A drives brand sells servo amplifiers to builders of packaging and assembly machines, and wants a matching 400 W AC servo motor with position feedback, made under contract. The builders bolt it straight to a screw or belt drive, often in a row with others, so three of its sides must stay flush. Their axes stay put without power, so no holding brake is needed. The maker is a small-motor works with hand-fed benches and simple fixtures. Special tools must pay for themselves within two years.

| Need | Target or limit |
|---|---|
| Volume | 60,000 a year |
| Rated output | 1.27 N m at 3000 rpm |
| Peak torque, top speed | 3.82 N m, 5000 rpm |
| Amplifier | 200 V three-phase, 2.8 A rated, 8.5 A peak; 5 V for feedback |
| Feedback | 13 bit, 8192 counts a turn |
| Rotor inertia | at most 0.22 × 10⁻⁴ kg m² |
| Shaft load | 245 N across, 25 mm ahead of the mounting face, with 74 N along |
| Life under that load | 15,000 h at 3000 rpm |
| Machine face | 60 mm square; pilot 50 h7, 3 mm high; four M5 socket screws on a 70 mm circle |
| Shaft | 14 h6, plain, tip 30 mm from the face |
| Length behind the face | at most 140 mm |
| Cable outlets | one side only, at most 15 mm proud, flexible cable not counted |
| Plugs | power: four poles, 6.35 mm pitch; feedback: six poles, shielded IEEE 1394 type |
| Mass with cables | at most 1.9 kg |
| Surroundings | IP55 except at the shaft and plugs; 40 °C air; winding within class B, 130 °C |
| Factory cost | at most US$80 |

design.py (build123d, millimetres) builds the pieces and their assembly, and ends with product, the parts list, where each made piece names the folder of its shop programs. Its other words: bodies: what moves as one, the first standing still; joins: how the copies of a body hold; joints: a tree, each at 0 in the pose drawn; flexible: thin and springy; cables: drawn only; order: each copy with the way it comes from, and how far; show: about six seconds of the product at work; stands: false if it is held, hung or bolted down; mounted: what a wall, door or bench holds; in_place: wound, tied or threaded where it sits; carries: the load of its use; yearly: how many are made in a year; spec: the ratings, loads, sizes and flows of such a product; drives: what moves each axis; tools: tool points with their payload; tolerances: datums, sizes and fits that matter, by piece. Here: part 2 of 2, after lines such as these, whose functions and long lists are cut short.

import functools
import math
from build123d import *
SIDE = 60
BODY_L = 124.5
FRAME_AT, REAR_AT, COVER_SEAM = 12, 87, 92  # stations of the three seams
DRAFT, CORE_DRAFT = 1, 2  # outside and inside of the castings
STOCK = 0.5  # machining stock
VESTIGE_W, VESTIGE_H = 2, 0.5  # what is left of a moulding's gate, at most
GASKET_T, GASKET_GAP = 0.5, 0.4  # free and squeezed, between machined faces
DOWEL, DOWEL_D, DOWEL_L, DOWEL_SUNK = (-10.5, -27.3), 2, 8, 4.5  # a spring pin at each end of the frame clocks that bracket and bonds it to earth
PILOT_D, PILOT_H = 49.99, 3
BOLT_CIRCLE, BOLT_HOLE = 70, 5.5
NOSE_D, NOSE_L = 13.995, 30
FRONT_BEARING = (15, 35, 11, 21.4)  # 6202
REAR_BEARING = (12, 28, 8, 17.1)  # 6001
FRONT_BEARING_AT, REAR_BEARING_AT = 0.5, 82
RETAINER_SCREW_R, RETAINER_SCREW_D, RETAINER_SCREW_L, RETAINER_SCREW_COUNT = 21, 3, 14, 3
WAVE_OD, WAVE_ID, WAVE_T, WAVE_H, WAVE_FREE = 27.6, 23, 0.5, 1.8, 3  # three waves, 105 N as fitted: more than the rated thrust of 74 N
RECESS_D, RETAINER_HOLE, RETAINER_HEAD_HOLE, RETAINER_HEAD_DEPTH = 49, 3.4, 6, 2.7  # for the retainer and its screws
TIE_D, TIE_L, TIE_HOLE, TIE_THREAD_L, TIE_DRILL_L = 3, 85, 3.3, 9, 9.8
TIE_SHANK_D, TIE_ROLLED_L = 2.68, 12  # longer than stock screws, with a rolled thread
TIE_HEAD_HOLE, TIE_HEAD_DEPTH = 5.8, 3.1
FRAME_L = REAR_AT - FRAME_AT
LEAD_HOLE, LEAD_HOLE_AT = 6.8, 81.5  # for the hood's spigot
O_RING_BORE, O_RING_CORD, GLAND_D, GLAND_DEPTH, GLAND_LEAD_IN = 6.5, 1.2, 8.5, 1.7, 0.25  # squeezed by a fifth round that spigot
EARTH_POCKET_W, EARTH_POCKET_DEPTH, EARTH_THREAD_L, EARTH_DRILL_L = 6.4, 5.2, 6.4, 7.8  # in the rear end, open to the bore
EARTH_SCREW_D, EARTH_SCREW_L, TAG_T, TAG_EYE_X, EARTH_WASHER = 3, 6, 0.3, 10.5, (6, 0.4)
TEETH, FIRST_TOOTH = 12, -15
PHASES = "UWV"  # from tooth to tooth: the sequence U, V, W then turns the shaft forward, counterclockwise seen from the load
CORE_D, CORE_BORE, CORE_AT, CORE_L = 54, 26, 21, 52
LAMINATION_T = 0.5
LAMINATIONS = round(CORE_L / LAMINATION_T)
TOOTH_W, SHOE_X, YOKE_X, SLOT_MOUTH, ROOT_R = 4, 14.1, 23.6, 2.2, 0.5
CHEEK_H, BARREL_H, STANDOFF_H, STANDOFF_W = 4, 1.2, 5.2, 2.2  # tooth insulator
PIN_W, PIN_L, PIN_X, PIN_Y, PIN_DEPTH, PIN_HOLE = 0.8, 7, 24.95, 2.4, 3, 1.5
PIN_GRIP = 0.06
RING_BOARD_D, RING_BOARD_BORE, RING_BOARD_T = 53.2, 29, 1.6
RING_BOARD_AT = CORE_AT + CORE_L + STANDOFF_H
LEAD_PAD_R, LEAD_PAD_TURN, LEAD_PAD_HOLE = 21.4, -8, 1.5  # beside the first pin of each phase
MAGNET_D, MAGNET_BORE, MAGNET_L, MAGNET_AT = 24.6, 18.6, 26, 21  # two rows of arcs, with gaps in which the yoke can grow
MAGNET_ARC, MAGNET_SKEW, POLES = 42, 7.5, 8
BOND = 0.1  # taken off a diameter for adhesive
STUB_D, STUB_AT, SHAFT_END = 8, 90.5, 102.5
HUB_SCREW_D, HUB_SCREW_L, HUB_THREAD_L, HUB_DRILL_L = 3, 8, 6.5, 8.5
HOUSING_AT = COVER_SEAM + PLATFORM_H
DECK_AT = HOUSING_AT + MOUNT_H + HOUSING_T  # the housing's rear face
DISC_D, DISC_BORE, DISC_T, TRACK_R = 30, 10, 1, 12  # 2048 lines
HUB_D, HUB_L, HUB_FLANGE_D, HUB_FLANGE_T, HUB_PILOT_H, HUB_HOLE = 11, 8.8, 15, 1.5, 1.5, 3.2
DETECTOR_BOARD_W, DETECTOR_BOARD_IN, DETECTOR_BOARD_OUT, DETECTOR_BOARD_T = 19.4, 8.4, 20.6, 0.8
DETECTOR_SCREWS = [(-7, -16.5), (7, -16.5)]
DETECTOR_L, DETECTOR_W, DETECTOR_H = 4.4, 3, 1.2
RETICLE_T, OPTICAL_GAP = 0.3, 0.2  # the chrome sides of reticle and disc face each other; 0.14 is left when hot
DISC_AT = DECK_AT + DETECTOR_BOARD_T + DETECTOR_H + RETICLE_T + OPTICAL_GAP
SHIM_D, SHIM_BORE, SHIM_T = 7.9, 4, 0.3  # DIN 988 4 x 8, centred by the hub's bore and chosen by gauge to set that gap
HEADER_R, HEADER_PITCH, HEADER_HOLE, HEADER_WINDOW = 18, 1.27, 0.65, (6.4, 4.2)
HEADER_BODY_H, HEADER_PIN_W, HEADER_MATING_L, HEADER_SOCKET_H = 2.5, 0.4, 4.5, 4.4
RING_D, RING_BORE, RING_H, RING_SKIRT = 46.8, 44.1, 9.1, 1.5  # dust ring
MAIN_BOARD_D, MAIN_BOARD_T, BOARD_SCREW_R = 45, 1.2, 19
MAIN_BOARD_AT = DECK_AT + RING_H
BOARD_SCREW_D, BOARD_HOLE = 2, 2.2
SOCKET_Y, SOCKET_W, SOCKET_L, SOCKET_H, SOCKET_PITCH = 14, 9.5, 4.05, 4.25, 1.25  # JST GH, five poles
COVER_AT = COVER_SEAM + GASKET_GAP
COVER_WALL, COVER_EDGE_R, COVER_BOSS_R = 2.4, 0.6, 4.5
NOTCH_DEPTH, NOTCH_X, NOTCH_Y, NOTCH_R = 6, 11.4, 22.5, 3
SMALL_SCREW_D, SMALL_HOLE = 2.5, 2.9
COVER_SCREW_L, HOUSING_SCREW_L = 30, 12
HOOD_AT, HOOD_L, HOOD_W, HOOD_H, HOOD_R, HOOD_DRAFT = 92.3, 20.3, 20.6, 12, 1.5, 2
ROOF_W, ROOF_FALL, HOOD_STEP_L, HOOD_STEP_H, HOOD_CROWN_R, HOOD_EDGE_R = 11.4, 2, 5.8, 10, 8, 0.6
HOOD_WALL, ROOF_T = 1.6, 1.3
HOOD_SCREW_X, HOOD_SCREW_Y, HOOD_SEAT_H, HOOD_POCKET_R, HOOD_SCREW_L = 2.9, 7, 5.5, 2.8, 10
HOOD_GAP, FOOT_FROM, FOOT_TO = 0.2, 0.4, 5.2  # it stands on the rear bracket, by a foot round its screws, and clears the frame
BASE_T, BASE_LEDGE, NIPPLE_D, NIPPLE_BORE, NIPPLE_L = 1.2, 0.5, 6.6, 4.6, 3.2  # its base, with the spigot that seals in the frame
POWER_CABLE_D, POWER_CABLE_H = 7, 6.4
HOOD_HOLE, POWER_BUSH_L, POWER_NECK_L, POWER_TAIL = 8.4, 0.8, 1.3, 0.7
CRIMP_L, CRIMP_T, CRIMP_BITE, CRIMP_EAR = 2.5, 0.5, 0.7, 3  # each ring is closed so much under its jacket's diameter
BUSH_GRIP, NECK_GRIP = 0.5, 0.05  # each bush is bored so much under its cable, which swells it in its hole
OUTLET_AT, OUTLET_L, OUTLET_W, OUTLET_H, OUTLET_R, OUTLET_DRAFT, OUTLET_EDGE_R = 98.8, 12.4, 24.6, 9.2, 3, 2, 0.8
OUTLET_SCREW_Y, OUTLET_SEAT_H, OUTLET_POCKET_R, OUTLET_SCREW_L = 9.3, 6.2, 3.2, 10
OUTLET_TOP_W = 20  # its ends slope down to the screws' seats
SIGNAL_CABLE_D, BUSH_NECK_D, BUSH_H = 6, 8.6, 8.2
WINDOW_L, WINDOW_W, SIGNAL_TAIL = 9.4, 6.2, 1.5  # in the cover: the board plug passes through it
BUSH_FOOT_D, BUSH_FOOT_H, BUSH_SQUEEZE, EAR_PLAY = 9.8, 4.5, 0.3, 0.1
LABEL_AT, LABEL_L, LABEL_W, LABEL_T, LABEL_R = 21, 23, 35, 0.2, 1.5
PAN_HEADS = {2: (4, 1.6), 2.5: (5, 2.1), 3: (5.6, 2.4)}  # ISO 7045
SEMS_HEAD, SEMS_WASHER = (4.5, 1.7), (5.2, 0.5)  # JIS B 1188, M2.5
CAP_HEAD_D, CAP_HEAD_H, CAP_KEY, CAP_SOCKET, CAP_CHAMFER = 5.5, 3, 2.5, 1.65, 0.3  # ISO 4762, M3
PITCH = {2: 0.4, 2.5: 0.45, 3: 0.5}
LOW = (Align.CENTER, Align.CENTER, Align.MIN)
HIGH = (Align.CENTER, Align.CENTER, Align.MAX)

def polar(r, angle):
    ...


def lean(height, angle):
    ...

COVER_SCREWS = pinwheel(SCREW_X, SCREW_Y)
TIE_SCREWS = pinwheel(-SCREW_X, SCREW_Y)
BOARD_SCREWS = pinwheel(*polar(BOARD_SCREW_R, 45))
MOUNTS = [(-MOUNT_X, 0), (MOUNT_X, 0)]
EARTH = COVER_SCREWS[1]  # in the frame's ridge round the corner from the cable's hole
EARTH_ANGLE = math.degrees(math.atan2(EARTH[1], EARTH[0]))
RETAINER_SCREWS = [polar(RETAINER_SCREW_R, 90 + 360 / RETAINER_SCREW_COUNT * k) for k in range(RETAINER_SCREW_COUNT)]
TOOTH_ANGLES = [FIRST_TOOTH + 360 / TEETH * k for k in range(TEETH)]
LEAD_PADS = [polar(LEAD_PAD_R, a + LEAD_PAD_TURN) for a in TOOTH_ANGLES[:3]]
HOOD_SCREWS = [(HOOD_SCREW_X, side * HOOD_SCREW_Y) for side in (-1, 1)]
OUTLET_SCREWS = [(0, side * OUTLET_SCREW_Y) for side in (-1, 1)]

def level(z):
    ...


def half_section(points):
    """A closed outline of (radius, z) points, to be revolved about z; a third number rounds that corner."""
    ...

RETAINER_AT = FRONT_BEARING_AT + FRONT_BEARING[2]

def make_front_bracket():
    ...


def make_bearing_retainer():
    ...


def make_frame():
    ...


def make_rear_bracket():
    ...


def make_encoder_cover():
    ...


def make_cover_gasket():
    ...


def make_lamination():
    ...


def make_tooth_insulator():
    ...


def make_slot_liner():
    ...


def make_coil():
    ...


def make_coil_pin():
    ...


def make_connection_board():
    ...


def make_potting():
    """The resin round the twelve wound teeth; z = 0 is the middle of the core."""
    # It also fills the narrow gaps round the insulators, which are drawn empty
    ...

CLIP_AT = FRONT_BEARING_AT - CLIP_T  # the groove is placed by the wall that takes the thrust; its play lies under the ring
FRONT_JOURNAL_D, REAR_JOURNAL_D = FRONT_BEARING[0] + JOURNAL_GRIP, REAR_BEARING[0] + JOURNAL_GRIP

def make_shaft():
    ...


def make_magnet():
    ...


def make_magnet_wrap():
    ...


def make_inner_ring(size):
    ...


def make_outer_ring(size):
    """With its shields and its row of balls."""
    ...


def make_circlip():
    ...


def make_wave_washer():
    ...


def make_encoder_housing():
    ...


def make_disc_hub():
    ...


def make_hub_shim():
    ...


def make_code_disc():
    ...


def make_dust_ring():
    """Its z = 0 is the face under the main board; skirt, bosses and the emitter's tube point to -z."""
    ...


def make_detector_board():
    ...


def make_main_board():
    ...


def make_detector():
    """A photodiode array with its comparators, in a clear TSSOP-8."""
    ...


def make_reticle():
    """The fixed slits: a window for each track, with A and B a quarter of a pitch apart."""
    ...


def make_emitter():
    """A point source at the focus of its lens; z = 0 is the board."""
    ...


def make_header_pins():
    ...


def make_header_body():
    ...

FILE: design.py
def make_header_contacts():
    """Eight sleeves that hang under the main board, with their tails in it."""
    with BuildPart() as contacts:
        with GridLocations(HEADER_PITCH, HEADER_PITCH, 4, 2):
            Box(2 * HEADER_PIN_W, 2 * HEADER_PIN_W, HEADER_SOCKET_H, align=HIGH)
            Box(HEADER_PIN_W, HEADER_PIN_W, MAIN_BOARD_T + 1, align=LOW)
        with Locations((0, 0, -HEADER_SOCKET_H)):
            with GridLocations(HEADER_PITCH, HEADER_PITCH, 4, 2):
                Box(HEADER_PIN_W - PIN_GRIP, HEADER_PIN_W - PIN_GRIP, HEADER_SOCKET_H - 0.5, align=LOW, mode=Mode.SUBTRACT)
    return contacts.part


def make_header_socket():
    with BuildPart() as body:
        Box(4 * HEADER_PITCH + 0.4, 3, HEADER_SOCKET_H, align=HIGH)
        with GridLocations(HEADER_PITCH, HEADER_PITCH, 4, 2):
            Box(2 * HEADER_PIN_W, 2 * HEADER_PIN_W, HEADER_SOCKET_H, align=HIGH, mode=Mode.SUBTRACT)
    return body.part


def make_board_socket():
    """Open toward +y, with a key slot in its roof."""
    with BuildPart() as socket:
        Box(SOCKET_W, SOCKET_L, SOCKET_H, align=LOW)
        with Locations((0, 0.5, 0.6)):
            Box(SOCKET_W - 1.8, SOCKET_L - 1, 2.8, align=LOW, mode=Mode.SUBTRACT)
            Box(3, SOCKET_L - 1, SOCKET_H, align=LOW, mode=Mode.SUBTRACT)
    return socket.part


def make_board_plug():
    with BuildPart() as plug:
        with Locations((0, 1 - SOCKET_L / 2, 0.6)):
            Box(SOCKET_W - 1.8 + PIN_GRIP, 5, 2.8, align=(Align.CENTER, Align.MIN, Align.MIN))
            Box(3, 5, SOCKET_H - 0.3, align=(Align.CENTER, Align.MIN, Align.MIN))  # key and latch
    return plug.part


# ---------------------------------------------------------------- cable outlets
def roof(drop=0.0):
    """The hood's section seen along the cable, with its roof so much lower."""
    wide, top = HOOD_W / 2 + 1, HOOD_H - drop
    fall = ROOF_FALL * (wide - ROOF_W / 2) / (HOOD_W / 2 - lean(HOOD_H - ROOF_FALL, HOOD_DRAFT) - ROOF_W / 2)
    with BuildSketch(Plane.YZ) as section:
        Polygon((-wide, 0), (wide, 0), (wide, top - fall), (ROOF_W / 2, top), (-ROOF_W / 2, top), (-wide, top - fall), align=None)
    return section.sketch


ROOM_X = HOOD_STEP_L + HOOD_WALL
ROOM_L, ROOM_W = HOOD_L - HOOD_WALL - ROOM_X, HOOD_W - 2 * HOOD_WALL
NIPPLE_X = HOOD_AT - LEAD_HOLE_AT
BASE_GATE = (ROOM_X + ROOM_L / 2, ROOM_W / 3, HOOD_GAP + BASE_T)  # on the base's inner face
POWER_BUSH_X = ROOM_X + ROOM_L - POWER_BUSH_L
JACKET_X = POWER_BUSH_X - CRIMP_L - POWER_TAIL
ON_POWER_CABLE = Pos(POWER_BUSH_X, 0, POWER_CABLE_H) * Plane.YZ.location


@functools.cache
def hood_room():
    with BuildPart() as room:
        with BuildSketch(level(HOOD_GAP + BASE_T)):
            with Locations((ROOM_X, 0)):
                Rectangle(ROOM_L, ROOM_W, align=(Align.MIN, Align.CENTER))
        extrude(amount=HOOD_H, taper=DRAFT)
        extrude(roof(ROOF_T), amount=HOOD_L, mode=Mode.INTERSECT)
    return room.part


def base_outline(play=0.0):
    with BuildSketch(level(HOOD_GAP)) as outline:
        with Locations((ROOM_X + ROOM_L / 2, 0)):
            RectangleRounded(ROOM_L + 2 * BASE_LEDGE - play, ROOM_W + 2 * BASE_LEDGE - play, BASE_LEDGE)
    return outline.sketch


@functools.cache
def hood_core():
    """All that the mould's core forms: the room, the rebate for the base, and a hollow between the screws."""
    with BuildPart() as core:
        add(hood_room())
        extrude(base_outline(), amount=BASE_T)
        with BuildSketch(level(HOOD_STEP_H - 2)):
            with Locations((HOOD_SCREW_X + 0.3, 0)):
                RectangleRounded(HOOD_POCKET_R, 2 * (HOOD_SCREW_Y - HOOD_POCKET_R - HOOD_WALL), 0.6)
        extrude(amount=1 - HOOD_STEP_H, taper=-DRAFT)
    return core.part


def make_power_hood():
    with BuildPart() as hood:
        with BuildSketch(level(HOOD_GAP)):
            RectangleRounded(HOOD_L, HOOD_W, HOOD_R, align=(Align.MIN, Align.CENTER))
        extrude(amount=HOOD_H, taper=HOOD_DRAFT)
        extrude(roof(), amount=HOOD_L, mode=Mode.INTERSECT)
        fillet([e for e in hood.edges() if e.bounding_box().min.Z > HOOD_H / 2], HOOD_EDGE_R)
        with BuildPart(mode=Mode.SUBTRACT):  # the rear step, which is crowned
            with BuildSketch(level(HOOD_H)):
                Rectangle(2 * HOOD_STEP_L, 2 * HOOD_W)
            extrude(amount=HOOD_SEAT_H - HOOD_H, taper=DRAFT)
            with Locations((0, 0, HOOD_STEP_H - HOOD_CROWN_R)):
                Cylinder(HOOD_CROWN_R, HOOD_L, rotation=(0, 90, 0), mode=Mode.SUBTRACT)
        with BuildSketch(level(HOOD_H)):  # the screws' pockets are open at the corners
            with Locations(*[(x - HOOD_POCKET_R, y + math.copysign(HOOD_POCKET_R, y)) for x, y in HOOD_SCREWS]):
                RectangleRounded(4 * HOOD_POCKET_R, 4 * HOOD_POCKET_R, HOOD_POCKET_R)
        extrude(amount=HOOD_SEAT_H - HOOD_H, taper=DRAFT, mode=Mode.SUBTRACT)
        with BuildSketch(Plane.XZ):  # the foot follows the rear bracket's draft
            Polygon(*[(x, -lean(HOOD_AT - x - REAR_AT + STOCK, DRAFT)) for x in (FOOT_FROM, FOOT_TO)], (FOOT_TO, HOOD_GAP), (FOOT_FROM, HOOD_GAP), align=None)
        extrude(amount=HOOD_W / 2 - 0.6, both=True)
        add(hood_core(), mode=Mode.SUBTRACT)
        with Locations(*[(x, y, HOOD_SEAT_H) for x, y in HOOD_SCREWS]):
            Cone(SMALL_HOLE / 2 + lean(HOOD_SEAT_H + 1, DRAFT), SMALL_HOLE / 2, HOOD_SEAT_H + 1, align=HIGH, mode=Mode.SUBTRACT)
        with BuildSketch(Plane.YZ.offset(POWER_BUSH_X)):
            with Locations((0, POWER_CABLE_H)):
                Circle(HOOD_HOLE / 2)
        extrude(amount=HOOD_L, mode=Mode.SUBTRACT)
    return hood.part


def make_power_bush():
    """The cable squeezes its neck in the hood's hole, and its flange lies inside; z is the cable's way and y is up."""
    with BuildPart() as bush:
        with BuildSketch():
            RectangleRounded(ROOF_W, 2 * (HOOD_H - ROOF_T - POWER_CABLE_H), 1)
        extrude(amount=POWER_BUSH_L)
        Cylinder((HOOD_HOLE + NECK_GRIP) / 2, POWER_BUSH_L + POWER_NECK_L, align=LOW)
        Hole((POWER_CABLE_D - BUSH_GRIP) / 2)
    return bush.part


def ear_span(jacket):
    return jacket - CRIMP_BITE + 2 * (CRIMP_T + CRIMP_EAR)


def make_crimp_ring(jacket):
    """As closed into a cable's jacket, with its two ears along x."""
    bore = jacket - CRIMP_BITE
    with BuildPart() as ring:
        Cylinder(bore / 2 + CRIMP_T, CRIMP_L, align=HIGH)
        Box(ear_span(jacket), 2 * CRIMP_T, CRIMP_L, align=HIGH)
        Hole(bore / 2)
    return ring.part


def make_hood_base():
    """Closes the hood from below; its spigot lines the frame's hole and seals in the O-ring there, with no help from the screws."""
    with BuildPart() as base:
        extrude(base_outline(BOND), amount=BASE_T)
        with Locations((NIPPLE_X, 0, HOOD_GAP)):
            Cylinder(NIPPLE_D / 2, NIPPLE_L, align=HIGH)
        chamfer(base.edges().sort_by(Axis.Z)[0], 0.6, 0.3)
        with Locations((NIPPLE_X, 0, HOOD_GAP + BASE_T)):
            CounterSinkHole(NIPPLE_BORE / 2, NIPPLE_BORE / 2 + 0.5, counter_sink_angle=90)
    return base.part


def make_hood_potting():
    """Fills the hood round the crimp ring and the cores: it takes pull, push and twist, and seals the base."""
    bend = JACKET_X - NIPPLE_X
    with BuildPart() as resin:
        add(hood_room())
        add([ON_POWER_CABLE * make_power_bush(), ON_POWER_CABLE * make_crimp_ring(POWER_CABLE_D)], mode=Mode.SUBTRACT)
        with BuildSketch(Plane.YZ.offset(JACKET_X)):
            with Locations((0, POWER_CABLE_H)):
                Circle(POWER_CABLE_D / 2)
        extrude(amount=HOOD_L, mode=Mode.SUBTRACT)
        with BuildSketch(Plane.YZ.offset(JACKET_X)):
            with Locations((0, POWER_CABLE_H)):
                Circle(NIPPLE_BORE / 2)
        revolve(axis=Axis((JACKET_X, 0, POWER_CABLE_H - bend), (0, -1, 0)), revolution_arc=90, mode=Mode.SUBTRACT)
        with Locations((NIPPLE_X, 0, 0)):
            Cylinder(NIPPLE_BORE / 2, POWER_CABLE_H - bend, align=LOW, mode=Mode.SUBTRACT)
        with Locations(BASE_GATE):  # the resin closes round the vestige of the base's gate
            Cylinder(VESTIGE_W / 2, VESTIGE_H, align=LOW, mode=Mode.SUBTRACT)
    return resin.part


def make_o_ring():
    with BuildPart() as ring:
        Torus((O_RING_BORE + O_RING_CORD) / 2, O_RING_CORD / 2)
    return ring.part


def make_encoder_outlet():
    with BuildPart() as outlet:
        with BuildSketch():
            RectangleRounded(OUTLET_L, OUTLET_W, OUTLET_R)
        extrude(amount=OUTLET_H, taper=OUTLET_DRAFT)
        fillet(outlet.edges().group_by(Axis.Z)[-1], OUTLET_EDGE_R)
        with BuildSketch(Plane.YZ):  # the sloping ends
            Polygon((OUTLET_TOP_W / 2, OUTLET_H), (OUTLET_W / 2, OUTLET_SEAT_H - 0.5), (OUTLET_W / 2, OUTLET_H), align=None)
            mirror(about=Plane.YZ)
        extrude(amount=OUTLET_L, both=True, mode=Mode.SUBTRACT)
        with BuildSketch(level(OUTLET_H)):  # the screws' pockets break out at the ends
            with Locations(*[(0, y + math.copysign(OUTLET_POCKET_R, y)) for _, y in OUTLET_SCREWS]):
                SlotCenterToCenter(2 * OUTLET_POCKET_R, 2 * OUTLET_POCKET_R, rotation=90)
        extrude(amount=OUTLET_SEAT_H - OUTLET_H, taper=OUTLET_DRAFT, mode=Mode.SUBTRACT)
        revolve(half_section([(0, 0), (BUSH_FOOT_D / 2 + 0.1, 0), (BUSH_FOOT_D / 2, BUSH_FOOT_H), (BUSH_NECK_D / 2, BUSH_FOOT_H),
                              (BUSH_NECK_D / 2 - lean(OUTLET_H - BUSH_FOOT_H, DRAFT), OUTLET_H), (0, OUTLET_H)]), Axis.Z, mode=Mode.SUBTRACT)
        with BuildSketch():  # the crimp ring's ears are shut in this slot by the cover, against pull, push and twist
            Rectangle(2 * (CRIMP_T + EAR_PLAY), ear_span(SIGNAL_CABLE_D) + 2 * EAR_PLAY)
        extrude(amount=CRIMP_L, taper=DRAFT, mode=Mode.SUBTRACT)
        with Locations(*OUTLET_SCREWS):
            Cone(SMALL_HOLE / 2 + lean(OUTLET_SEAT_H, DRAFT), SMALL_HOLE / 2, OUTLET_SEAT_H, align=LOW, mode=Mode.SUBTRACT)
        with GridLocations(7.2, 15, 2, 2):  # cored for an even wall
            Cone(1.1, 1, OUTLET_SEAT_H - 1.6, align=LOW, mode=Mode.SUBTRACT)
    return outlet.part


def make_encoder_bush():
    """It stands on the crimp ring, which presses its foot against the outlet's shoulder."""
    bore, foot = (SIGNAL_CABLE_D - BUSH_GRIP) / 2, BUSH_FOOT_H + BUSH_SQUEEZE
    with BuildPart() as bush:
        revolve(half_section([(bore, CRIMP_L), (BUSH_FOOT_D / 2, CRIMP_L), (BUSH_FOOT_D / 2, foot), (BUSH_NECK_D / 2, foot), (BUSH_NECK_D / 2, BUSH_H), (bore, BUSH_H)]), Axis.Z)
    return bush.part


def make_outlet_gasket():
    with BuildPart() as gasket:
        with BuildSketch():
            RectangleRounded(OUTLET_L, OUTLET_W, OUTLET_R)
            SlotOverall(WINDOW_L, WINDOW_W, rotation=90, mode=Mode.SUBTRACT)
            with Locations(*[(0, y + math.copysign(5, y)) for _, y in OUTLET_SCREWS]):
                SlotCenterToCenter(10, 3, rotation=90, mode=Mode.SUBTRACT)
        extrude(amount=GASKET_T)
    return gasket.part


def make_nameplate():
    with BuildPart() as plate:
        with BuildSketch():
            RectangleRounded(LABEL_L, LABEL_W, LABEL_R)
        extrude(amount=LABEL_T)
    return plate.part


# ---------------------------------------------------------------- plugs: the cable enters at x = 0, the mouth is toward +x, and they lie on z = 0
POWER_PLUG_PITCH, POWER_PLUG_L, POWER_PLUG_H = 6.35, 27.4, 7.9  # Universal MATE-N-LOK, four poles
SIGNAL_PLUG_L, SIGNAL_PLUG_W, SIGNAL_PLUG_H = 37, 18.5, 12  # six poles in an IEEE 1394 shell
POWER_POLES = [(k - 1.5) * POWER_PLUG_PITCH for k in range(4)]


def make_power_plug():
    with BuildPart() as plug:
        with BuildSketch(Plane.YZ):
            RectangleRounded(4 * POWER_PLUG_PITCH + 2, POWER_PLUG_H, 1, align=(Align.CENTER, Align.MIN))
        extrude(amount=POWER_PLUG_L / 2)
        with BuildSketch(Plane.YZ):
            with Locations(*[(y, POWER_PLUG_H / 2) for y in POWER_POLES]):
                Circle(2.7)
            with Locations((POWER_POLES[0], POWER_PLUG_H / 2)):
                Rectangle(2.7, 5.4, align=(Align.MAX, Align.CENTER))  # a square flank keys pole 1
        extrude(amount=POWER_PLUG_L)
        with BuildSketch(level(2)):  # two latches
            edge = 2 * POWER_PLUG_PITCH + 1
            Polygon((9, edge - 1), (11, edge - 1), (11, edge + 1.5), (24, edge + 1.5), (20, edge + 4), (20, edge + 2.7), (2, edge + 2.7), (2, edge + 1.5), (9, edge + 1.5), align=None)
            mirror(about=Plane.XZ)
        extrude(amount=POWER_PLUG_H - 4)
        for depth, radius, start in ((POWER_PLUG_L / 2, 2, POWER_PLUG_L / 2), (POWER_PLUG_L, 1.05, 0)):
            with BuildSketch(Plane.YZ.offset(start)):
                with Locations(*[(y, POWER_PLUG_H / 2) for y in POWER_POLES]):
                    Circle(radius)
            extrude(amount=depth, mode=Mode.SUBTRACT)
    return plug.part


def make_power_contacts():
    with BuildPart() as contacts:
        with BuildSketch(Plane.YZ):
            with Locations(*[(y, POWER_PLUG_H / 2) for y in POWER_POLES]):
                Circle(1.05)
        extrude(amount=POWER_PLUG_L - 2)
    return contacts.part


def make_encoder_plug():
    with BuildPart() as plug:
        with BuildSketch():
            Polygon((0, -5), (10, -SIGNAL_PLUG_W / 2), (SIGNAL_PLUG_L, -SIGNAL_PLUG_W / 2), (SIGNAL_PLUG_L, SIGNAL_PLUG_W / 2), (10, SIGNAL_PLUG_W / 2), (0, 5), align=None)
        extrude(amount=SIGNAL_PLUG_H)
        fillet(plug.edges(), 1.2)
        add(encoder_plug_mouth(), mode=Mode.SUBTRACT)
    return plug.part


def encoder_plug_mouth(wall=0.0):
    half, high = 6 - wall, 3.1 - wall
    with BuildPart() as mouth:
        with BuildSketch(Plane.YZ.offset(SIGNAL_PLUG_L)):
            with Locations((0, SIGNAL_PLUG_H / 2)):
                Polygon((-half, -high), (half - 2, -high), (half, 1.6 - high), (half, high - 1.6), (half - 2, high), (-half, high), align=None)  # two bevels key it
        extrude(amount=wall - 9)
    return mouth.part


def make_encoder_plug_shell():
    with BuildPart() as shell:
        add(encoder_plug_mouth())
        add(encoder_plug_mouth(0.4), mode=Mode.SUBTRACT)
        with Locations((SIGNAL_PLUG_L - 5, 0, SIGNAL_PLUG_H / 2)):
            Box(7.6, 7, 1.6)  # the tongue with the six contacts
    return shell.part


# ---------------------------------------------------------------- fasteners: the origin is under the head, the shank points to -z
def make_pan_screw(d, length, head=None, washer=None):
    across, high = head or PAN_HEADS[d]
    seat = washer[1] if washer else 0
    with BuildPart() as screw:
        with Locations((0, 0, seat)):
            Cylinder(across / 2, high, align=LOW)
        fillet(screw.edges().sort_by(Axis.Z)[-1], 0.55 * high)
        if washer:
            Cylinder(washer[0] / 2, seat, align=LOW)
        Cylinder(d / 2, length - seat, align=HIGH)
        chamfer(screw.edges().sort_by(Axis.Z)[0], 0.12 * d)
        with BuildSketch(level(seat + high)):  # cross recess
            Rectangle(0.56 * across, 0.14 * across)
            Rectangle(0.14 * across, 0.56 * across)
        extrude(amount=-0.6 * high, taper=10, mode=Mode.SUBTRACT)
    return screw.part


def make_sems_screw(length):
    return make_pan_screw(SMALL_SCREW_D, length, SEMS_HEAD, SEMS_WASHER)


def make_cap_screw(length, shank=3, thread=None):
    """M3 with the head of ISO 4762."""
    with BuildPart() as screw:
        Cylinder(CAP_HEAD_D / 2, CAP_HEAD_H, align=LOW)
        Cylinder(shank / 2, length, align=HIGH)
        with Locations((0, 0, -length)):
            Cylinder(TIE_D / 2, thread or length, align=LOW)
        ends = screw.edges().filter_by(GeomType.CIRCLE).sort_by(Axis.Z)
        chamfer([ends[0], ends[-1]], CAP_CHAMFER)
        with BuildSketch(level(CAP_HEAD_H)):
            RegularPolygon(CAP_KEY / 2, 6, major_radius=False)
        extrude(amount=-CAP_SOCKET, mode=Mode.SUBTRACT)
    return screw.part


def make_tie_screw():
    return make_cap_screw(TIE_L, TIE_SHANK_D, TIE_ROLLED_L)


def make_spring_pin():
    """ISO 8752, as fitted."""
    with BuildPart() as pin:
        Cylinder(DOWEL_D / 2, DOWEL_L, align=HIGH)
        chamfer(pin.edges().filter_by(GeomType.CIRCLE), 0.45, 0.2)
        Hole(DOWEL_D / 2 - 0.4)
        Box(0.24, DOWEL_D, DOWEL_L, align=(Align.CENTER, Align.MAX, Align.MAX), mode=Mode.SUBTRACT)
    return pin.part


def make_earth_tag():
    with BuildPart() as tag:
        with BuildSketch():
            Circle(2.75)
            with Locations((TAG_EYE_X / 2, 0)):
                SlotCenterToCenter(TAG_EYE_X, 3)
            Circle(1.6, mode=Mode.SUBTRACT)
            with Locations((TAG_EYE_X, 0)):
                Circle(0.7, mode=Mode.SUBTRACT)
        extrude(amount=TAG_T)
    return tag.part


# ---------------------------------------------------------------- places
MOTOR = Plane((0, 0, SIDE / 2), x_dir=(0, -1, 0), z_dir=(-1, 0, 0))
FLIP = Rot(180, 0, 0)
POWER_PLUG_AT = Pos(84, -6, 0) * Rot(0, 0, -90)
SIGNAL_PLUG_AT = Pos(-60, 122, 0) * Rot(0, 0, 180)
TAG_AT = Pos(*EARTH, REAR_AT - EARTH_POCKET_DEPTH) * Rot(0, 0, EARTH_ANGLE + 180)


def at(station, x=0.0, y=0.0, turn=0.0):
    return MOTOR.location * Pos(x, y, station) * Rot(0, 0, turn)


def on_top(station, x=0.0, y=0.0, z=0.0):
    return Pos(x - station, y, SIDE + z)


if __name__ == "__main__":
    lamination, insulator, liner, coil, pin = make_lamination(), make_tooth_insulator(), make_slot_liner(), make_coil(), make_coil_pin()
    magnet, tie_screw, cover_screw = make_magnet(), make_tie_screw(), make_sems_screw(COVER_SCREW_L)
    hood_screw, outlet_screw, housing_screw = make_sems_screw(HOOD_SCREW_L), make_sems_screw(OUTLET_SCREW_L), make_sems_screw(HOUSING_SCREW_L)
    detector_screw, board_screw = make_pan_screw(BOARD_SCREW_D, 4), make_pan_screw(BOARD_SCREW_D, 14)
    retainer_screw, spring_pin = make_pan_screw(RETAINER_SCREW_D, RETAINER_SCREW_L), make_spring_pin()
    core_middle, core_end = CORE_AT + CORE_L / 2, CORE_AT + CORE_L
    detector_top, main_top = DECK_AT + DETECTOR_BOARD_T, MAIN_BOARD_AT + MAIN_BOARD_T
    assembly = Compound(children=[
        at(0) * make_front_bracket(),  # Front bracket-1
        at(FRAME_AT) * make_frame(),  # Frame-1
        at(REAR_AT) * make_rear_bracket(),  # Rear bracket-1
        *[place * spring_pin for place in (at(FRAME_AT + DOWEL_SUNK, *DOWEL), at(REAR_AT - DOWEL_SUNK, *DOWEL) * FLIP)],  # Spring pin
        at(COVER_AT) * make_encoder_cover(),  # Encoder cover-1
        at(COVER_AT - GASKET_T) * make_cover_gasket(),  # Cover gasket-1
        *[at(COVER_SEAM - TIE_HEAD_DEPTH, x, y) * tie_screw for x, y in TIE_SCREWS],  # Tie screw
        *[at(BODY_L - NOTCH_DEPTH, x, y) * cover_screw for x, y in COVER_SCREWS],  # Cover screw
        *[at(CORE_AT + i * LAMINATION_T, turn=a) * lamination for a in TOOTH_ANGLES for i in range(LAMINATIONS)],  # Stator lamination
        *[place * insulator for a in TOOTH_ANGLES for place in (at(CORE_AT, turn=a) * FLIP, at(core_end, turn=a))],  # Tooth insulator
        *[at(core_middle, turn=a) * flank * Pos(SHOE_X, TOOTH_W / 2) * liner for a in TOOTH_ANGLES for flank in (FLIP, Pos())],  # Slot liner
        *[at(core_middle, turn=a) * coil for a in TOOTH_ANGLES],  # Stator coil
        *[at(core_end + CHEEK_H - PIN_DEPTH, turn=a) * Pos(PIN_X, side * PIN_Y) * pin for a in TOOTH_ANGLES for side in (-1, 1)],  # Coil pin
        at(RING_BOARD_AT) * make_connection_board(),  # Connection board-1
        at(core_middle) * make_potting(),  # Potting-1
        at(0) * make_shaft(),  # Shaft-1
        *[at(MAGNET_AT + row * MAGNET_L, turn=row * MAGNET_SKEW + 360 / POLES * k) * magnet for row in range(2) for k in range(POLES)],  # Rotor magnet
        at(MAGNET_AT) * make_magnet_wrap(),  # Magnet wrap-1
        at(FRONT_BEARING_AT) * make_inner_ring(FRONT_BEARING),  # Front bearing inner ring-1
        at(FRONT_BEARING_AT) * make_outer_ring(FRONT_BEARING),  # Front bearing outer ring-1
        at(REAR_BEARING_AT) * make_inner_ring(REAR_BEARING),  # Rear bearing inner ring-1
        at(REAR_BEARING_AT) * make_outer_ring(REAR_BEARING),  # Rear bearing outer ring-1
        at(CLIP_AT) * make_circlip(),  # Shaft circlip-1
        at(RETAINER_AT) * make_bearing_retainer(),  # Bearing retainer-1
        *[at(RETAINER_HEAD_DEPTH - PILOT_H, x, y) * FLIP * retainer_screw for x, y in RETAINER_SCREWS],  # Retainer screw
        at(REAR_BEARING_AT + REAR_BEARING[2]) * make_wave_washer(),  # Wave washer-1
        MOTOR.location * TAG_AT * make_earth_tag(),  # Earth tag-1
        MOTOR.location * TAG_AT * Pos(0, 0, TAG_T) * make_pan_screw(EARTH_SCREW_D, EARTH_SCREW_L, washer=EARTH_WASHER),  # Earth screw-1
        at(HOUSING_AT) * make_encoder_housing(),  # Encoder housing-1
        *[at(DECK_AT, x, y) * housing_screw for x, y in MOUNTS],  # Housing screw
        at(DECK_AT) * make_detector_board(),  # Detector board-1
        at(detector_top, 0, -TRACK_R) * make_detector(),  # Photodetector-1
        at(detector_top + DETECTOR_H, 0, -TRACK_R) * make_reticle(),  # Reticle-1
        at(detector_top, 0, -HEADER_R) * make_header_body(),  # Header body-1
        at(detector_top, 0, -HEADER_R) * make_header_pins(),  # Header pins-1
        *[at(detector_top, x, y) * detector_screw for x, y in DETECTOR_SCREWS],  # Detector screw

        at(SHAFT_END) * make_hub_shim(),  # Hub shim-1
        at(DISC_AT) * make_disc_hub(),  # Disc hub-1
        at(DISC_AT) * make_code_disc(),  # Code disc-1
        at(DISC_AT + HUB_PILOT_H) * make_cap_screw(HUB_SCREW_L),  # Hub screw-1
        at(MAIN_BOARD_AT) * make_dust_ring(),  # Dust ring-1
        at(MAIN_BOARD_AT, 0, -TRACK_R) * FLIP * make_emitter(),  # Emitter LED-1
        at(MAIN_BOARD_AT) * make_main_board(),  # Main board-1
        at(MAIN_BOARD_AT, 0, -HEADER_R) * make_header_socket(),  # Header socket-1
        at(MAIN_BOARD_AT, 0, -HEADER_R) * make_header_contacts(),  # Header socket contacts-1
        at(main_top, 0, SOCKET_Y) * make_board_socket(),  # Board socket-1
        at(main_top, 0, SOCKET_Y) * make_board_plug(),  # Board plug-1
        *[at(main_top, x, y) * board_screw for x, y in BOARD_SCREWS],  # Board screw
        on_top(LEAD_HOLE_AT, z=O_RING_CORD / 2 - GLAND_DEPTH + 0.1) * make_o_ring(),  # Hood O-ring-1
        on_top(HOOD_AT) * make_power_hood(),  # Power hood-1
        on_top(HOOD_AT) * make_hood_base(),  # Hood base-1
        on_top(HOOD_AT) * make_hood_potting(),  # Hood potting-1
        on_top(HOOD_AT) * ON_POWER_CABLE * make_power_bush(),  # Power bush-1
        on_top(HOOD_AT) * ON_POWER_CABLE * make_crimp_ring(POWER_CABLE_D),  # Crimp ring-1
        *[on_top(HOOD_AT, x, y, HOOD_SEAT_H) * Rot(0, 0, 30) * hood_screw for x, y in HOOD_SCREWS],  # Hood screw
        on_top(OUTLET_AT, z=-GASKET_T) * make_outlet_gasket(),  # Outlet gasket-1
        on_top(OUTLET_AT) * make_encoder_outlet(),  # Encoder outlet-1
        on_top(OUTLET_AT) * make_encoder_bush(),  # Encoder bush-1
        on_top(OUTLET_AT, z=CRIMP_L) * Rot(0, 0, 90) * make_crimp_ring(SIGNAL_CABLE_D),  # Encoder crimp ring-1
        *[on_top(OUTLET_AT, x, y, OUTLET_SEAT_H) * Rot(0, 0, 30) * outlet_screw for x, y in OUTLET_SCREWS],  # Outlet screw
        on_top(LABEL_AT + LABEL_L / 2) * make_nameplate(),  # Nameplate-1
        POWER_PLUG_AT * make_power_plug(),  # Power plug-1
        POWER_PLUG_AT * make_power_contacts(),  # Power plug contacts-1
        SIGNAL_PLUG_AT * make_encoder_plug(),  # Encoder plug-1
        SIGNAL_PLUG_AT * make_encoder_plug_shell(),  # Encoder plug shell-1
    ])


# ---------------------------------------------------------------- the product
REARWARD, FORWARD, UP, DOWN = [-1, 0, 0], [1, 0, 0], [0, 0, 1], [0, 0, -1]


def copies(name, count, first=1):
    return [f"{name}-{k}" for k in range(first, first + count)]


def stack(tooth):
    return copies("Stator lamination", LAMINATIONS, tooth * LAMINATIONS + 1)


def pair(name, tooth):
    return copies(name, 2, 2 * tooth + 1)


def point(x, y, station):
    return list(MOTOR.from_local_coords((x, y, station)))


def way(x, y, z):
    return [-z, -x, y]


def put(names, source=REARWARD, travel=40):
    return {"put": [names] if isinstance(names, str) else names, "from": source, "travel": travel}


def wound_tooth(k):
    """The steps that make one tooth."""
    (front, rear), liners = pair("Tooth insulator", k), pair("Slot liner", k)
    return {"group": f"tooth {k + 1}", "steps": [
        *[put(name, REARWARD, 2) for name in stack(k)],
        put(front, FORWARD, 5), put(rear, REARWARD, 5), put(pair("Coil pin", k), REARWARD, 6),
        *[put(name, way(*polar(1, TOOTH_ANGLES[k] + 90 * side), 0), 10) for name, side in zip(liners, (-1, 1))],
        {"put": [f"Stator coil-{k + 1}"], "in_place": "wound"}]}


def tooth_joins(k):
    sheets, coil, (front, rear), middle = stack(k), f"Stator coil-{k + 1}", pair("Tooth insulator", k), LAMINATIONS // 2
    return [*[[a, b, "crimp"] for a, b in zip(sheets, sheets[1:])],  # clinched by their dimples: the stack leaves the die as one piece
            [sheets[middle], stack((k + 1) % TEETH)[middle], "weld"],  # a laser seam 0.4 deep down the whole joint with the next tooth, behind the yoke from the liners; named at one sheet
            *[[name, coil, "tie"] for name in (sheets[middle], front, rear, *pair("Slot liner", k))],  # the winding binds insulators and liners to the whole stack
            *[join for name in pair("Coil pin", k) for join in ([name, rear, "press"], [name, coil, "solder"], [name, "Connection board-1", "solder"])],
            [coil, "Potting-1", "glue"]]


def cable(d, finish, *through):
    return {"d": d, "finish": finish, "through": [["stator", *p] if len(p) == 2 else ["stator", list(p)] for p in through]}


def on_ring(r, angle, station, sense=-1):
    """A point of a lead that runs round the rear bearing, clockwise unless sense is 1, with its way."""
    return point(*polar(r, angle), station), way(*polar(1, angle + 90 * sense), 0)


CORE_WIRE_D, SIGNAL_WIRE_D, CORE_SPACING = 1.5, 0.9, 0.8
LOOP_R, LOOP_Y = 7, 3  # the signal cores' service loop behind the main board
JACKET_END = HOOD_AT - JACKET_X


def out_of_jacket(x, outer):
    """A power core from the jacket's end, through the hood and down through its spigot."""
    lane = LEAD_HOLE_AT + outer + 0.3
    return [(point(x, SIDE / 2 + POWER_CABLE_H + outer, JACKET_END - 1), REARWARD), (point(x, SIDE / 2 + 1.2, lane), DOWN), (point(x, CORE_D / 2, lane), DOWN)]


def into_pad(phase, r):
    k = PHASES.index(phase)
    angle = TOOTH_ANGLES[k] + LEAD_PAD_TURN
    return [on_ring(r, angle + 15, RING_BOARD_AT + 7), (point(*LEAD_PADS[k], RING_BOARD_AT + RING_BOARD_T), FORWARD)]


def fan_to_plug(pole, finish):
    start, end = (POWER_PLUG_AT * Pos(x, y, z) for x, y, z in ((-18, POWER_POLES[pole] / 5, POWER_CABLE_D / 2), (0, POWER_POLES[pole], POWER_PLUG_H / 2)))
    return cable(CORE_WIRE_D, finish, (list(start.position), [0, -1, 0]), (list(end.position), [0, -1, 0]))


def signal_core(pole, finish):
    """About 95 long, so that it is plugged in with the cover held aside; the slack then lies in a loop behind the board."""
    x, lane, high = (pole - 2) * SOCKET_PITCH, RING_D / 2 + 1.8, MAIN_BOARD_AT + MAIN_BOARD_T + 2
    out, back, reach, plug = BODY_L - COVER_WALL - 1, high + 5.8, LOOP_R + x, SOCKET_Y + 6 - SOCKET_L / 2
    return cable(SIGNAL_WIRE_D, finish, (point(-0.75 * x, SIDE / 2 - SIGNAL_TAIL, OUTLET_AT), DOWN), (point(-x, lane, OUTLET_AT + 4), REARWARD), (point(-x, lane, out - 3.5), REARWARD),
                 (point(-x, lane - 3.5, out), DOWN), (point(-reach, LOOP_Y, out), DOWN), (point(0, LOOP_Y - reach, (out + back) / 2), way(1, 0, 0)), (point(reach, LOOP_Y, back), UP),
                 (point(x, plug + 1, back), UP), (point(x, plug + 4, (high + back) / 2), FORWARD), (point(x, plug + 1, high), DOWN), (point(x, plug, high), DOWN))


def sems(length, d=SMALL_SCREW_D, washer=SEMS_WASHER, kind="washer", finish="blackened steel"):
    return {"bought": f"pan head screw with captive {kind} JIS B 1188 M{d}x{length}", "material": "steel", "finish": finish,
            "threads": [{"male": True, "d": d, "pitch": PITCH[d], "from": [0, 0, 0], "to": [0, 0, washer[1] - length]}]}


def crimp_ring(jacket):
    return {"bought": f"two-ear crimp ring for a cable of {jacket}, {CRIMP_L} x {CRIMP_T}", "material": "brass, tinned", "finish": "tinned"}


PAINT, RESIN, RUBBER = "#26272a paint", "#202124 plastic", "black rubber"
POTTING_RESIN = "two-part epoxy potting resin, mineral filled, class F"
HEADER, HEADER_SOCKET = "pin header 2x4, 1.27 mm pitch", "socket strip 2x4, 1.27 mm pitch"
POWER_PLUG = "plug Universal MATE-N-LOK, 4 poles with pin contacts, 600 V 15 A"
SIGNAL_PLUG = "encoder plug, 6 poles, shielded IEEE 1394 type, 5 V"

product = {
    "name": "AC servo motor 400 W",
    "yearly": 60000,
    "pieces": {
        "Front bracket": {"folder": "front_bracket", "material": "aluminium A380", "finish": PAINT,
                          "threads": [{"male": False, "d": TIE_D, "pitch": PITCH[TIE_D], "from": [x, y, FRAME_AT], "to": [x, y, FRAME_AT - TIE_THREAD_L]} for x, y in TIE_SCREWS]},
        "Frame": {"folder": "frame", "material": "aluminium 6063-T6", "finish": PAINT,
                  "threads": [{"male": False, "d": EARTH_SCREW_D, "pitch": PITCH[EARTH_SCREW_D], "from": [*EARTH, FRAME_L - EARTH_POCKET_DEPTH], "to": [*EARTH, FRAME_L - EARTH_POCKET_DEPTH - EARTH_THREAD_L]}]},
        "Spring pin": {"bought": f"slotted spring pin ISO 8752 {DOWEL_D} x {DOWEL_L}, heavy duty, 2.82 kN", "material": "spring steel", "finish": "bright steel", "grams": 0.12, "flexible": True},
        "Rear bracket": {"folder": "rear_bracket", "material": "aluminium A380", "finish": PAINT},
        "Encoder cover": {"folder": "encoder_cover", "material": "aluminium A380", "finish": PAINT},
        "Cover gasket": {"folder": "cover_gasket", "material": "rubber NBR", "finish": RUBBER},
        "Tie screw": {"folder": "tie_screw", "material": "bolt steel 23MnB4", "finish": "blackened steel",
                      "threads": [{"male": True, "d": TIE_D, "pitch": PITCH[TIE_D], "from": [0, 0, -TIE_L], "to": [0, 0, TIE_ROLLED_L - TIE_L]}]},
        "Cover screw": sems(COVER_SCREW_L),
        "Stator lamination": {"folder": "stator_lamination", "material": "electrical steel M400-50A", "finish": "steel"},
        "Tooth insulator": {"folder": "tooth_insulator", "material": "PBT-GF30 V0", "finish": "#e8e2d0 plastic"},
        "Slot liner": {"folder": "slot_liner", "material": "PET", "finish": "white plastic"},  # biaxially oriented polyester film, electrical grade, class B
        # The maker winds the coils and the wrap, and pours the potting; only wire, cord and resin are bought
        "Stator coil": {"bought": "enamelled copper wire 0.6 mm, class F, 54 turns of the motor winding, 200 V 2.8 A", "material": "copper", "finish": "copper", "grams": 17.1},
        "Coil pin": {"bought": "square terminal pin 0.8 x 7 with swaged barbs, tinned", "material": "brass", "finish": "tinned"},
        "Connection board": {"folder": "connection_board", "material": "FR4", "finish": "green plastic"},
        "Potting": {"bought": POTTING_RESIN, "material": "epoxy resin", "finish": "#6b4a22 plastic", "grams": 28},
        "Shaft": {"folder": "shaft", "material": "steel C45", "finish": "bright steel"},
        "Rotor magnet": {"bought": f"arc magnet {MAGNET_D} x {MAGNET_BORE} x {MAGNET_L}, {MAGNET_ARC} degrees, sintered neodymium N45SH", "material": "neodymium", "finish": "nickel", "grams": 4.6},
        "Magnet wrap": {"bought": "aramid cord, wound wet with epoxy", "material": "aramid cord", "finish": "#c9a93a plastic", "grams": 1.1},
        # Both bearings are shielded and greased for life; balls and shields are drawn with the outer ring
        "Front bearing inner ring": {"bought": "BEARING 6202, clearance C3", "material": "bearing steel 100Cr6", "finish": "bright steel", "grams": 13},
        "Front bearing outer ring": {"bought": "BEARING 6202, clearance C3", "material": "bearing steel 100Cr6", "finish": "bright steel", "grams": 32},
        "Rear bearing inner ring": {"bought": "BEARING 6001, clearance C3", "material": "bearing steel 100Cr6", "finish": "bright steel", "grams": 6},
        "Rear bearing outer ring": {"bought": "BEARING 6001, clearance C3", "material": "bearing steel 100Cr6", "finish": "bright steel", "grams": 16},
        "Shaft circlip": {"bought": "shaft circlip DIN 471 15 x 1, groove 14.3 x 1.1", "material": "spring steel", "finish": "blackened spring steel", "grams": 0.7, "flexible": True},
        "Bearing retainer": {"folder": "bearing_retainer", "material": "structural steel S355", "finish": "zinc steel"},
        "Retainer screw": {"bought": f"ISO7045 M{RETAINER_SCREW_D}x{RETAINER_SCREW_L}"},
        "Wave washer": {"bought": f"wave spring washer for bearing 6001, {WAVE_OD} x {WAVE_ID} x {WAVE_T}, free height {WAVE_FREE}, 105 N at {WAVE_H}", "material": "spring steel",
                        "finish": "bright steel", "grams": 0.7, "flexible": True},
        "Earth tag": {"bought": "solder tag M3, straight", "material": "brass, tinned", "finish": "tinned", "grams": 0.1},
        "Earth screw": sems(EARTH_SCREW_L, EARTH_SCREW_D, EARTH_WASHER, "toothed lock washer", "zinc steel"),
        "Encoder housing": {"folder": "encoder_housing", "material": "aluminium A380", "finish": "aluminium"},
        "Housing screw": sems(HOUSING_SCREW_L),
        "Detector board": {"folder": "detector_board", "material": "FR4", "finish": "green plastic"},
        "Photodetector": {"bought": "photodiode array for optical encoders, A B Z U V W outputs, clear TSSOP-8, 3.3 V, to 110 C", "material": "epoxy", "finish": "#3a3550 plastic", "grams": 0.04},
        "Reticle": {"bought": f"glass reticle {DETECTOR_L} x {DETECTOR_W} x {RETICLE_T}, chrome slits, sold with the code disc", "material": "glass", "finish": "clear", "grams": 0.01},
        "Header body": {"bought": HEADER, "material": "pbt, glass-filled", "finish": "black plastic", "grams": 0.05},
        "Header pins": {"bought": HEADER, "material": "brass, gold flash", "finish": "gold", "grams": 0.09},
        "Header socket": {"bought": HEADER_SOCKET, "material": "pbt, glass-filled", "finish": "black plastic", "grams": 0.07},
        "Header socket contacts": {"bought": HEADER_SOCKET, "material": "phosphor bronze, gold flash", "finish": "gold", "grams": 0.1},
        "Detector screw": {"bought": "ISO7045 M2x4"},
        "Hub shim": {"bought": f"shim ring DIN 988 {SHIM_BORE} x {STUB_D} x {SHIM_T}", "material": "steel", "finish": "bright steel"},
        "Disc hub": {"folder": "disc_hub", "material": "aluminium 6061-T6", "finish": "aluminium"},
        "Code disc": {"bought": f"glass code disc {DISC_D} x {DISC_BORE} x {DISC_T}, chrome tracks, 2048 lines, with a centring ring", "material": "glass", "finish": "clear", "grams": 1.6},
        "Hub screw": {"bought": f"ISO4762 M3x{HUB_SCREW_L}"},
        "Dust ring": {"folder": "dust_ring", "material": "PBT-GF30", "finish": "black plastic"},
        "Emitter LED": {"bought": "point-source infrared LED for encoders, 850 nm, TO-46 with collimating lens, parallel within 1 degree, 50 mA, to 125 C", "material": "steel and glass", "finish": "nickel", "grams": 0.3},
        "Main board": {"folder": "main_board", "material": "FR4", "finish": "green plastic"},
        "Board socket": {"bought": "socket JST GH SM05B, 5 poles, side entry", "material": "PA6", "finish": "#efe9d8 plastic", "grams": 0.2},
        "Board plug": {"bought": "plug JST GHR-05V, 5 poles with crimp contacts", "material": "PBT", "finish": "white plastic", "grams": 0.15},
        "Board screw": {"bought": "ISO7045 M2x14"},
        "Hood O-ring": {"bought": f"ORING {O_RING_BORE}x{O_RING_CORD}"},  # NBR
        "Power hood": {"folder": "power_hood", "material": "PBT-GF30 V0", "finish": RESIN},
        "Power bush": {"folder": "power_bush", "material": "rubber NBR", "finish": RUBBER},
        "Hood base": {"folder": "hood_base", "material": "PBT-GF30 V0", "finish": RESIN},
        "Hood potting": {"bought": POTTING_RESIN, "material": "epoxy resin", "finish": "#6b4a22 plastic", "grams": 2.2},
        "Crimp ring": crimp_ring(POWER_CABLE_D),
        "Hood screw": sems(HOOD_SCREW_L),  # 0.1 N m: 15 MPa under its washer
        "Outlet gasket": {"folder": "outlet_gasket", "material": "rubber NBR", "finish": RUBBER},
        "Encoder outlet": {"folder": "encoder_outlet", "material": "PBT-GF30 V0", "finish": RESIN},
        "Encoder bush": {"folder": "encoder_bush", "material": "rubber NBR", "finish": RUBBER},
        "Encoder crimp ring": crimp_ring(SIGNAL_CABLE_D),
        "Outlet screw": sems(OUTLET_SCREW_L),
        "Nameplate": {"folder": "nameplate", "material": "PET", "finish": "#dcdfdf plastic"},
        "Power plug": {"bought": POWER_PLUG, "material": "PA6", "finish": "#efe9d8 plastic", "grams": 4},
        "Power plug contacts": {"bought": POWER_PLUG, "material": "brass, tinned", "finish": "tinned", "grams": 1.6},
        "Encoder plug": {"bought": SIGNAL_PLUG, "material": "PBT", "finish": "black plastic", "grams": 9},
        "Encoder plug shell": {"bought": SIGNAL_PLUG, "material": "brass, nickel plated", "finish": "nickel", "grams": 2},
    },
    "bodies": {
        "stator": ["Front bracket-1"],
        "rotor": ["Shaft-1", *copies("Rotor magnet", 2 * POLES), "Magnet wrap-1", "Front bearing inner ring-1", "Shaft circlip-1", "Rear bearing inner ring-1", "Hub shim-1", "Disc hub-1", "Code disc-1", "Hub screw-1"],
    },
    "joins": [
        *[join for k in range(TEETH) for join in tooth_joins(k)],
        [stack(0)[LAMINATIONS // 2], "Frame-1", "press"],  # the frame is shrunk on the whole welded ring of teeth, named at one sheet
        # Flange sealant that can be parted again, over both faces and round every screw hole; the tie screws, at 0.55 N m, carry the load
        ["Front bracket-1", "Frame-1", "glue"], ["Rear bracket-1", "Frame-1", "glue"],
        *[[pin, other, "press"] for pin, bracket in zip(copies("Spring pin", 2), ("Front bracket-1", "Rear bracket-1")) for other in ("Frame-1", bracket)],
        ["Potting-1", "Frame-1", "glue"],
        *[[name, other, "glue"] for name in copies("Rotor magnet", 2 * POLES) for other in ("Shaft-1", "Magnet wrap-1")],
        ["Front bearing inner ring-1", "Shaft-1", "press"], ["Rear bearing inner ring-1", "Shaft-1", "press"],
        ["Code disc-1", "Disc hub-1", "glue"], ["Reticle-1", "Photodetector-1", "glue"],
        ["Photodetector-1", "Detector board-1", "solder"], ["Header pins-1", "Detector board-1", "solder"],
        *[[name, "Main board-1", "solder"] for name in ("Header socket contacts-1", "Emitter LED-1", "Board socket-1")],
        ["Header pins-1", "Header socket contacts-1", "press"],  # plugged
        ["Board plug-1", "Board socket-1", "press"],  # plugged and latched
        ["Power bush-1", "Power hood-1", "press"],
        *[[name, "Hood potting-1", "glue"] for name in ("Power hood-1", "Hood base-1", "Crimp ring-1")],
        ["Nameplate-1", "Frame-1", "glue"],
    ],
    "joints": [{"name": "shaft", "type": "hinge", "on": "stator", "moves": "rotor", "at": point(0, 0, 0), "axis": FORWARD}],
    # With the magnets at 110 C the air gap's torque is 1.43 N m at 2.8 A and 4.0 N m at 8.5 A
    "drives": [{"joint": "shaft", "by": ["Stator coil-1", "Rotor magnet-1"], "rated": 1.27, "peak": 3.82, "speed": 5000 * 6, "brake": False}],
    "tools": [{"on": "Shaft-1", "at": point(0, 0, 5 - NOSE_L), "payload_kg": 25}],
    # Rails, both from the amplifier, which also holds the fuses, the stop circuit and the overload model:
    #   200 V three-phase, 2.8 A rated and 8.5 A peak: power plug (U, V, W, earth), 4 x 0.5 mm2, connection board, twelve coils in star.
    #   5 V, 0.1 A: encoder plug, two shielded pairs, board plug, main board; its 3.3 V regulator feeds controller, RS-485 driver and, through the header.
    #   Earth: the green-yellow core ends on a tag screwed to the bare frame, which is shrunk on the core; the spring pins bond both brackets.
    # Inside the jackets, and from the signal cable's jacket into its plug, the cores aren't drawn
    "cables": [
        cable(POWER_CABLE_D, RUBBER, (point(0, SIDE / 2 + POWER_CABLE_H, JACKET_END), FORWARD), ([-69, 0, SIDE + POWER_CABLE_H], FORWARD), ([-53, 4.8, 71.5], [15, 7.5, 6]), ([-29, 19.5, 77], [15, 10.5, 0.5]),
              ([0, 47, 66], [15, 15, -12]), ([34, 66.5, 38], [17, 8, -13]), ([63, 73.5, 20], [10, -3.5, -6]), ([81, 42, 5], [3, -14, -3]), ([84, 12, POWER_CABLE_D / 2], [0, -1, 0])),
        *[fan_to_plug(pole, finish) for pole, finish in enumerate(("red plastic", "white plastic", "blue plastic", "#8fb520 plastic"))],
        cable(CORE_WIRE_D, "red plastic", *out_of_jacket(-CORE_SPACING, -CORE_SPACING), (point(-0.5, 22.4, 81), way(0.2, -1, 0)), on_ring(19, 74, 81), on_ring(19, 35, 81.2), *into_pad("U", 20.4)),
        cable(CORE_WIRE_D, "white plastic", *out_of_jacket(CORE_SPACING, CORE_SPACING), on_ring(21.6, 70, 83.8), *into_pad("V", 21.2)),
        cable(CORE_WIRE_D, "blue plastic", *out_of_jacket(CORE_SPACING, -CORE_SPACING), (point(1.3, 23.4, 81), way(0.45, -1, 0.1)), on_ring(21.4, 70, 81.5), on_ring(23.2, 45, 82.5), *into_pad("W", 22.2)),
        cable(CORE_WIRE_D, "#8fb520 plastic", *out_of_jacket(-CORE_SPACING, CORE_SPACING), on_ring(21.4, 112, 83, 1), on_ring(math.hypot(*EARTH) - TAG_EYE_X, EARTH_ANGLE, REAR_AT - EARTH_POCKET_DEPTH + TAG_T + CORE_WIRE_D / 2, 1)),
        cable(SIGNAL_CABLE_D, RUBBER, (point(0, SIDE / 2 - SIGNAL_TAIL, OUTLET_AT), UP), ([-OUTLET_AT, 0, SIDE + BUSH_H], UP), ([-88, 3, 79], [10, 4, 2]), ([-59, 16, 78], [15, 7, -1]), ([-31, 29.5, 77], [14, 7, -1]),
              ([4, 66, 68], [7, 14, -5]), ([8, 108, 30], [-6, 9, -10]), ([-50, 122, SIGNAL_PLUG_H / 2], REARWARD), (list((SIGNAL_PLUG_AT * Pos(0, 0, SIGNAL_PLUG_H / 2)).position), REARWARD)),
        *[signal_core(pole, finish) for pole, finish in enumerate(("red plastic", "black plastic", "#7fb8e0 plastic", "white plastic", "tinned"))],  # 5 V, 0 V, data pair, the shield's drain wire
    ],
    "order": [
        put("Front bracket-1"),
        {"group": "rotor", "steps": [
            put("Shaft-1"),
            *[put(copies("Rotor magnet", POLES, row * POLES + 1), travel=85) for row in range(2)],  # spaced by a comb while the adhesive cures; magnetised once wrapped
            {"put": ["Magnet wrap-1"], "in_place": "wound"},
            put(["Front bearing outer ring-1", "Front bearing inner ring-1"], FORWARD, 45),  # pressed by its inner ring
            put("Shaft circlip-1", FORWARD, 35)]},
        put("@rotor", travel=60),
        put("Bearing retainer-1", travel=100),
        put(copies("Retainer screw", RETAINER_SCREW_COUNT), FORWARD, 40),
        {"group": "stator", "steps": [
            *[step for k in range(TEETH) for step in (wound_tooth(k), put(f"@tooth {k + 1}", travel=70))],
            put("Connection board-1", travel=10),
            put("Frame-1", FORWARD, 80),  # the shrinking fixture takes the core by a slot's mouth and the frame by its flats
            put("Spring pin-1", FORWARD, 10), put("Spring pin-2", travel=10), put("Earth tag-1", travel=15), put("Earth screw-1", travel=15), put("Hood O-ring-1", UP, 10),
            # The cores of the finished hood are fed through the frame and soldered to board and tag here, in the open; the hood hangs on them until it is screwed down
            {"put": ["Potting-1"], "in_place": "poured"}]},
        put("@stator", travel=100),  # on a fixture's slide, with the shaft held between its two centres: the magnets can't reach the bore
        put(["Rear bearing outer ring-1", "Rear bearing inner ring-1"]),  # pressed by its inner ring along the fixture's rear centre, with the shaft's nose supported
        {"group": "rear bracket", "steps": [put("Rear bracket-1"), put("Wave washer-1", FORWARD, 15)]},  # grease keeps it on the seat's floor
        put("@rear bracket"),
        put(copies("Tie screw", 4), travel=95),
        {"group": "hood", "steps": [put("Power hood-1", UP), {"put": ["Power bush-1"], "path": [[-2, 0, 0], [0, 0, -15]]}, put("Crimp ring-1", DOWN, 15),
                                    {"put": ["Hood potting-1"], "in_place": "poured"}, put("Hood base-1", DOWN, 10)]},  # upside down, on the cable
        put("@hood", UP, 20),
        put(copies("Hood screw", 2), UP, 20),
        {"group": "detector", "steps": [put("Detector board-1"), put("Photodetector-1", travel=5), put(["Header body-1", "Header pins-1"], travel=5), put("Reticle-1", travel=10)]},
        put("Encoder housing-1"),
        put(copies("Housing screw", 2)),
        put("@detector"),
        {"group": "hub", "steps": [put("Disc hub-1"), put("Hub shim-1", FORWARD, 12)]},  # grease keeps it on the bore's floor
        put("@hub"),
        put("Hub screw-1"),  # tightened for good, at any angle, with the shaft held by its nose
        put("Code disc-1", travel=15),  # centred to 0.005 by its ring under a microscope while the shaft turns in its own bearings; ultraviolet light then sets the adhesive
        put(copies("Detector screw", 2)),  # tightened with the reticle lined up with the tracks under the same microscope
        put("Dust ring-1"),
        {"group": "main board", "steps": [put("Main board-1"), put("Board socket-1", travel=5), put("Emitter LED-1", FORWARD, 8), put(["Header socket-1", "Header socket contacts-1"], FORWARD, 8)]},
        put("@main board"),
        put(copies("Board screw", 4)),
        put("Cover gasket-1"),
        # Outlet, bush, ring and gasket are on the finished signal cable, whose board plug goes in through the cover's window
        {"group": "cover", "steps": [
            put("Encoder cover-1"), put("Outlet gasket-1", UP, 10),
            {"group": "outlet", "steps": [put("Encoder outlet-1", UP), put("Encoder bush-1", DOWN, 12), put("Encoder crimp ring-1", DOWN, 10)]},
            put("@outlet", UP, 15), put(copies("Outlet screw", 2), UP, 20)]},
        put("Board plug-1", UP, 20),
        put("@cover"),
        put(copies("Cover screw", 4)),
        # With the motor closed and the encoder powered, direct current from U to V and W holds the rotor, and the controller stores that angle in its flash as the commutation zero
        put("Nameplate-1", UP, 10),
        put(["Power plug-1", "Power plug contacts-1"], UP, 20),
        put(["Encoder plug-1", "Encoder plug shell-1"], UP, 20),
    ],
    "show": [{"move": {"shaft": 90}, "seconds": 0.6}, {"move": {"shaft": 180}, "seconds": 0.6}, {"move": {"shaft": 360}, "seconds": 0.8},
             {"move": {"shaft": 1800}, "seconds": 2.2, "steady": True}, {"move": {"shaft": 0}, "seconds": 1.8}],
    "tolerances": {"Shaft": {"features": [{"at": [d / 2, 0, station + size[2] / 2], "size": "js5"}  # about the drawn size, this is the bearings' k5
                                          for d, station, size in ((FRONT_JOURNAL_D, FRONT_BEARING_AT, FRONT_BEARING), (REAR_JOURNAL_D, REAR_BEARING_AT, REAR_BEARING))]}},
    "carries": [{"on": ["Shaft-1"], "newtons": 245}],
    "stands": False,
    "mounted": ["Front bracket-1"],
    "spec": {
        "grams": 1700, "volts": 200, "watts": 400, "ip": 55,  # the mass with both cables; IP55 except along the shaft and at the plugs
        "mates": [["Front bracket-1", f"PCD {BOLT_CIRCLE}"]],
        "loads": [{"on": "Shaft-1", "newtons": 245, "way": DOWN, "at": point(0, 0, 5 - NOSE_L)}, {"on": "Shaft-1", "newtons": 74, "way": REARWARD, "at": point(0, 0, -NOSE_L)},
                  {"joint": "shaft", "newton_metres": 3.82}],
    },
}
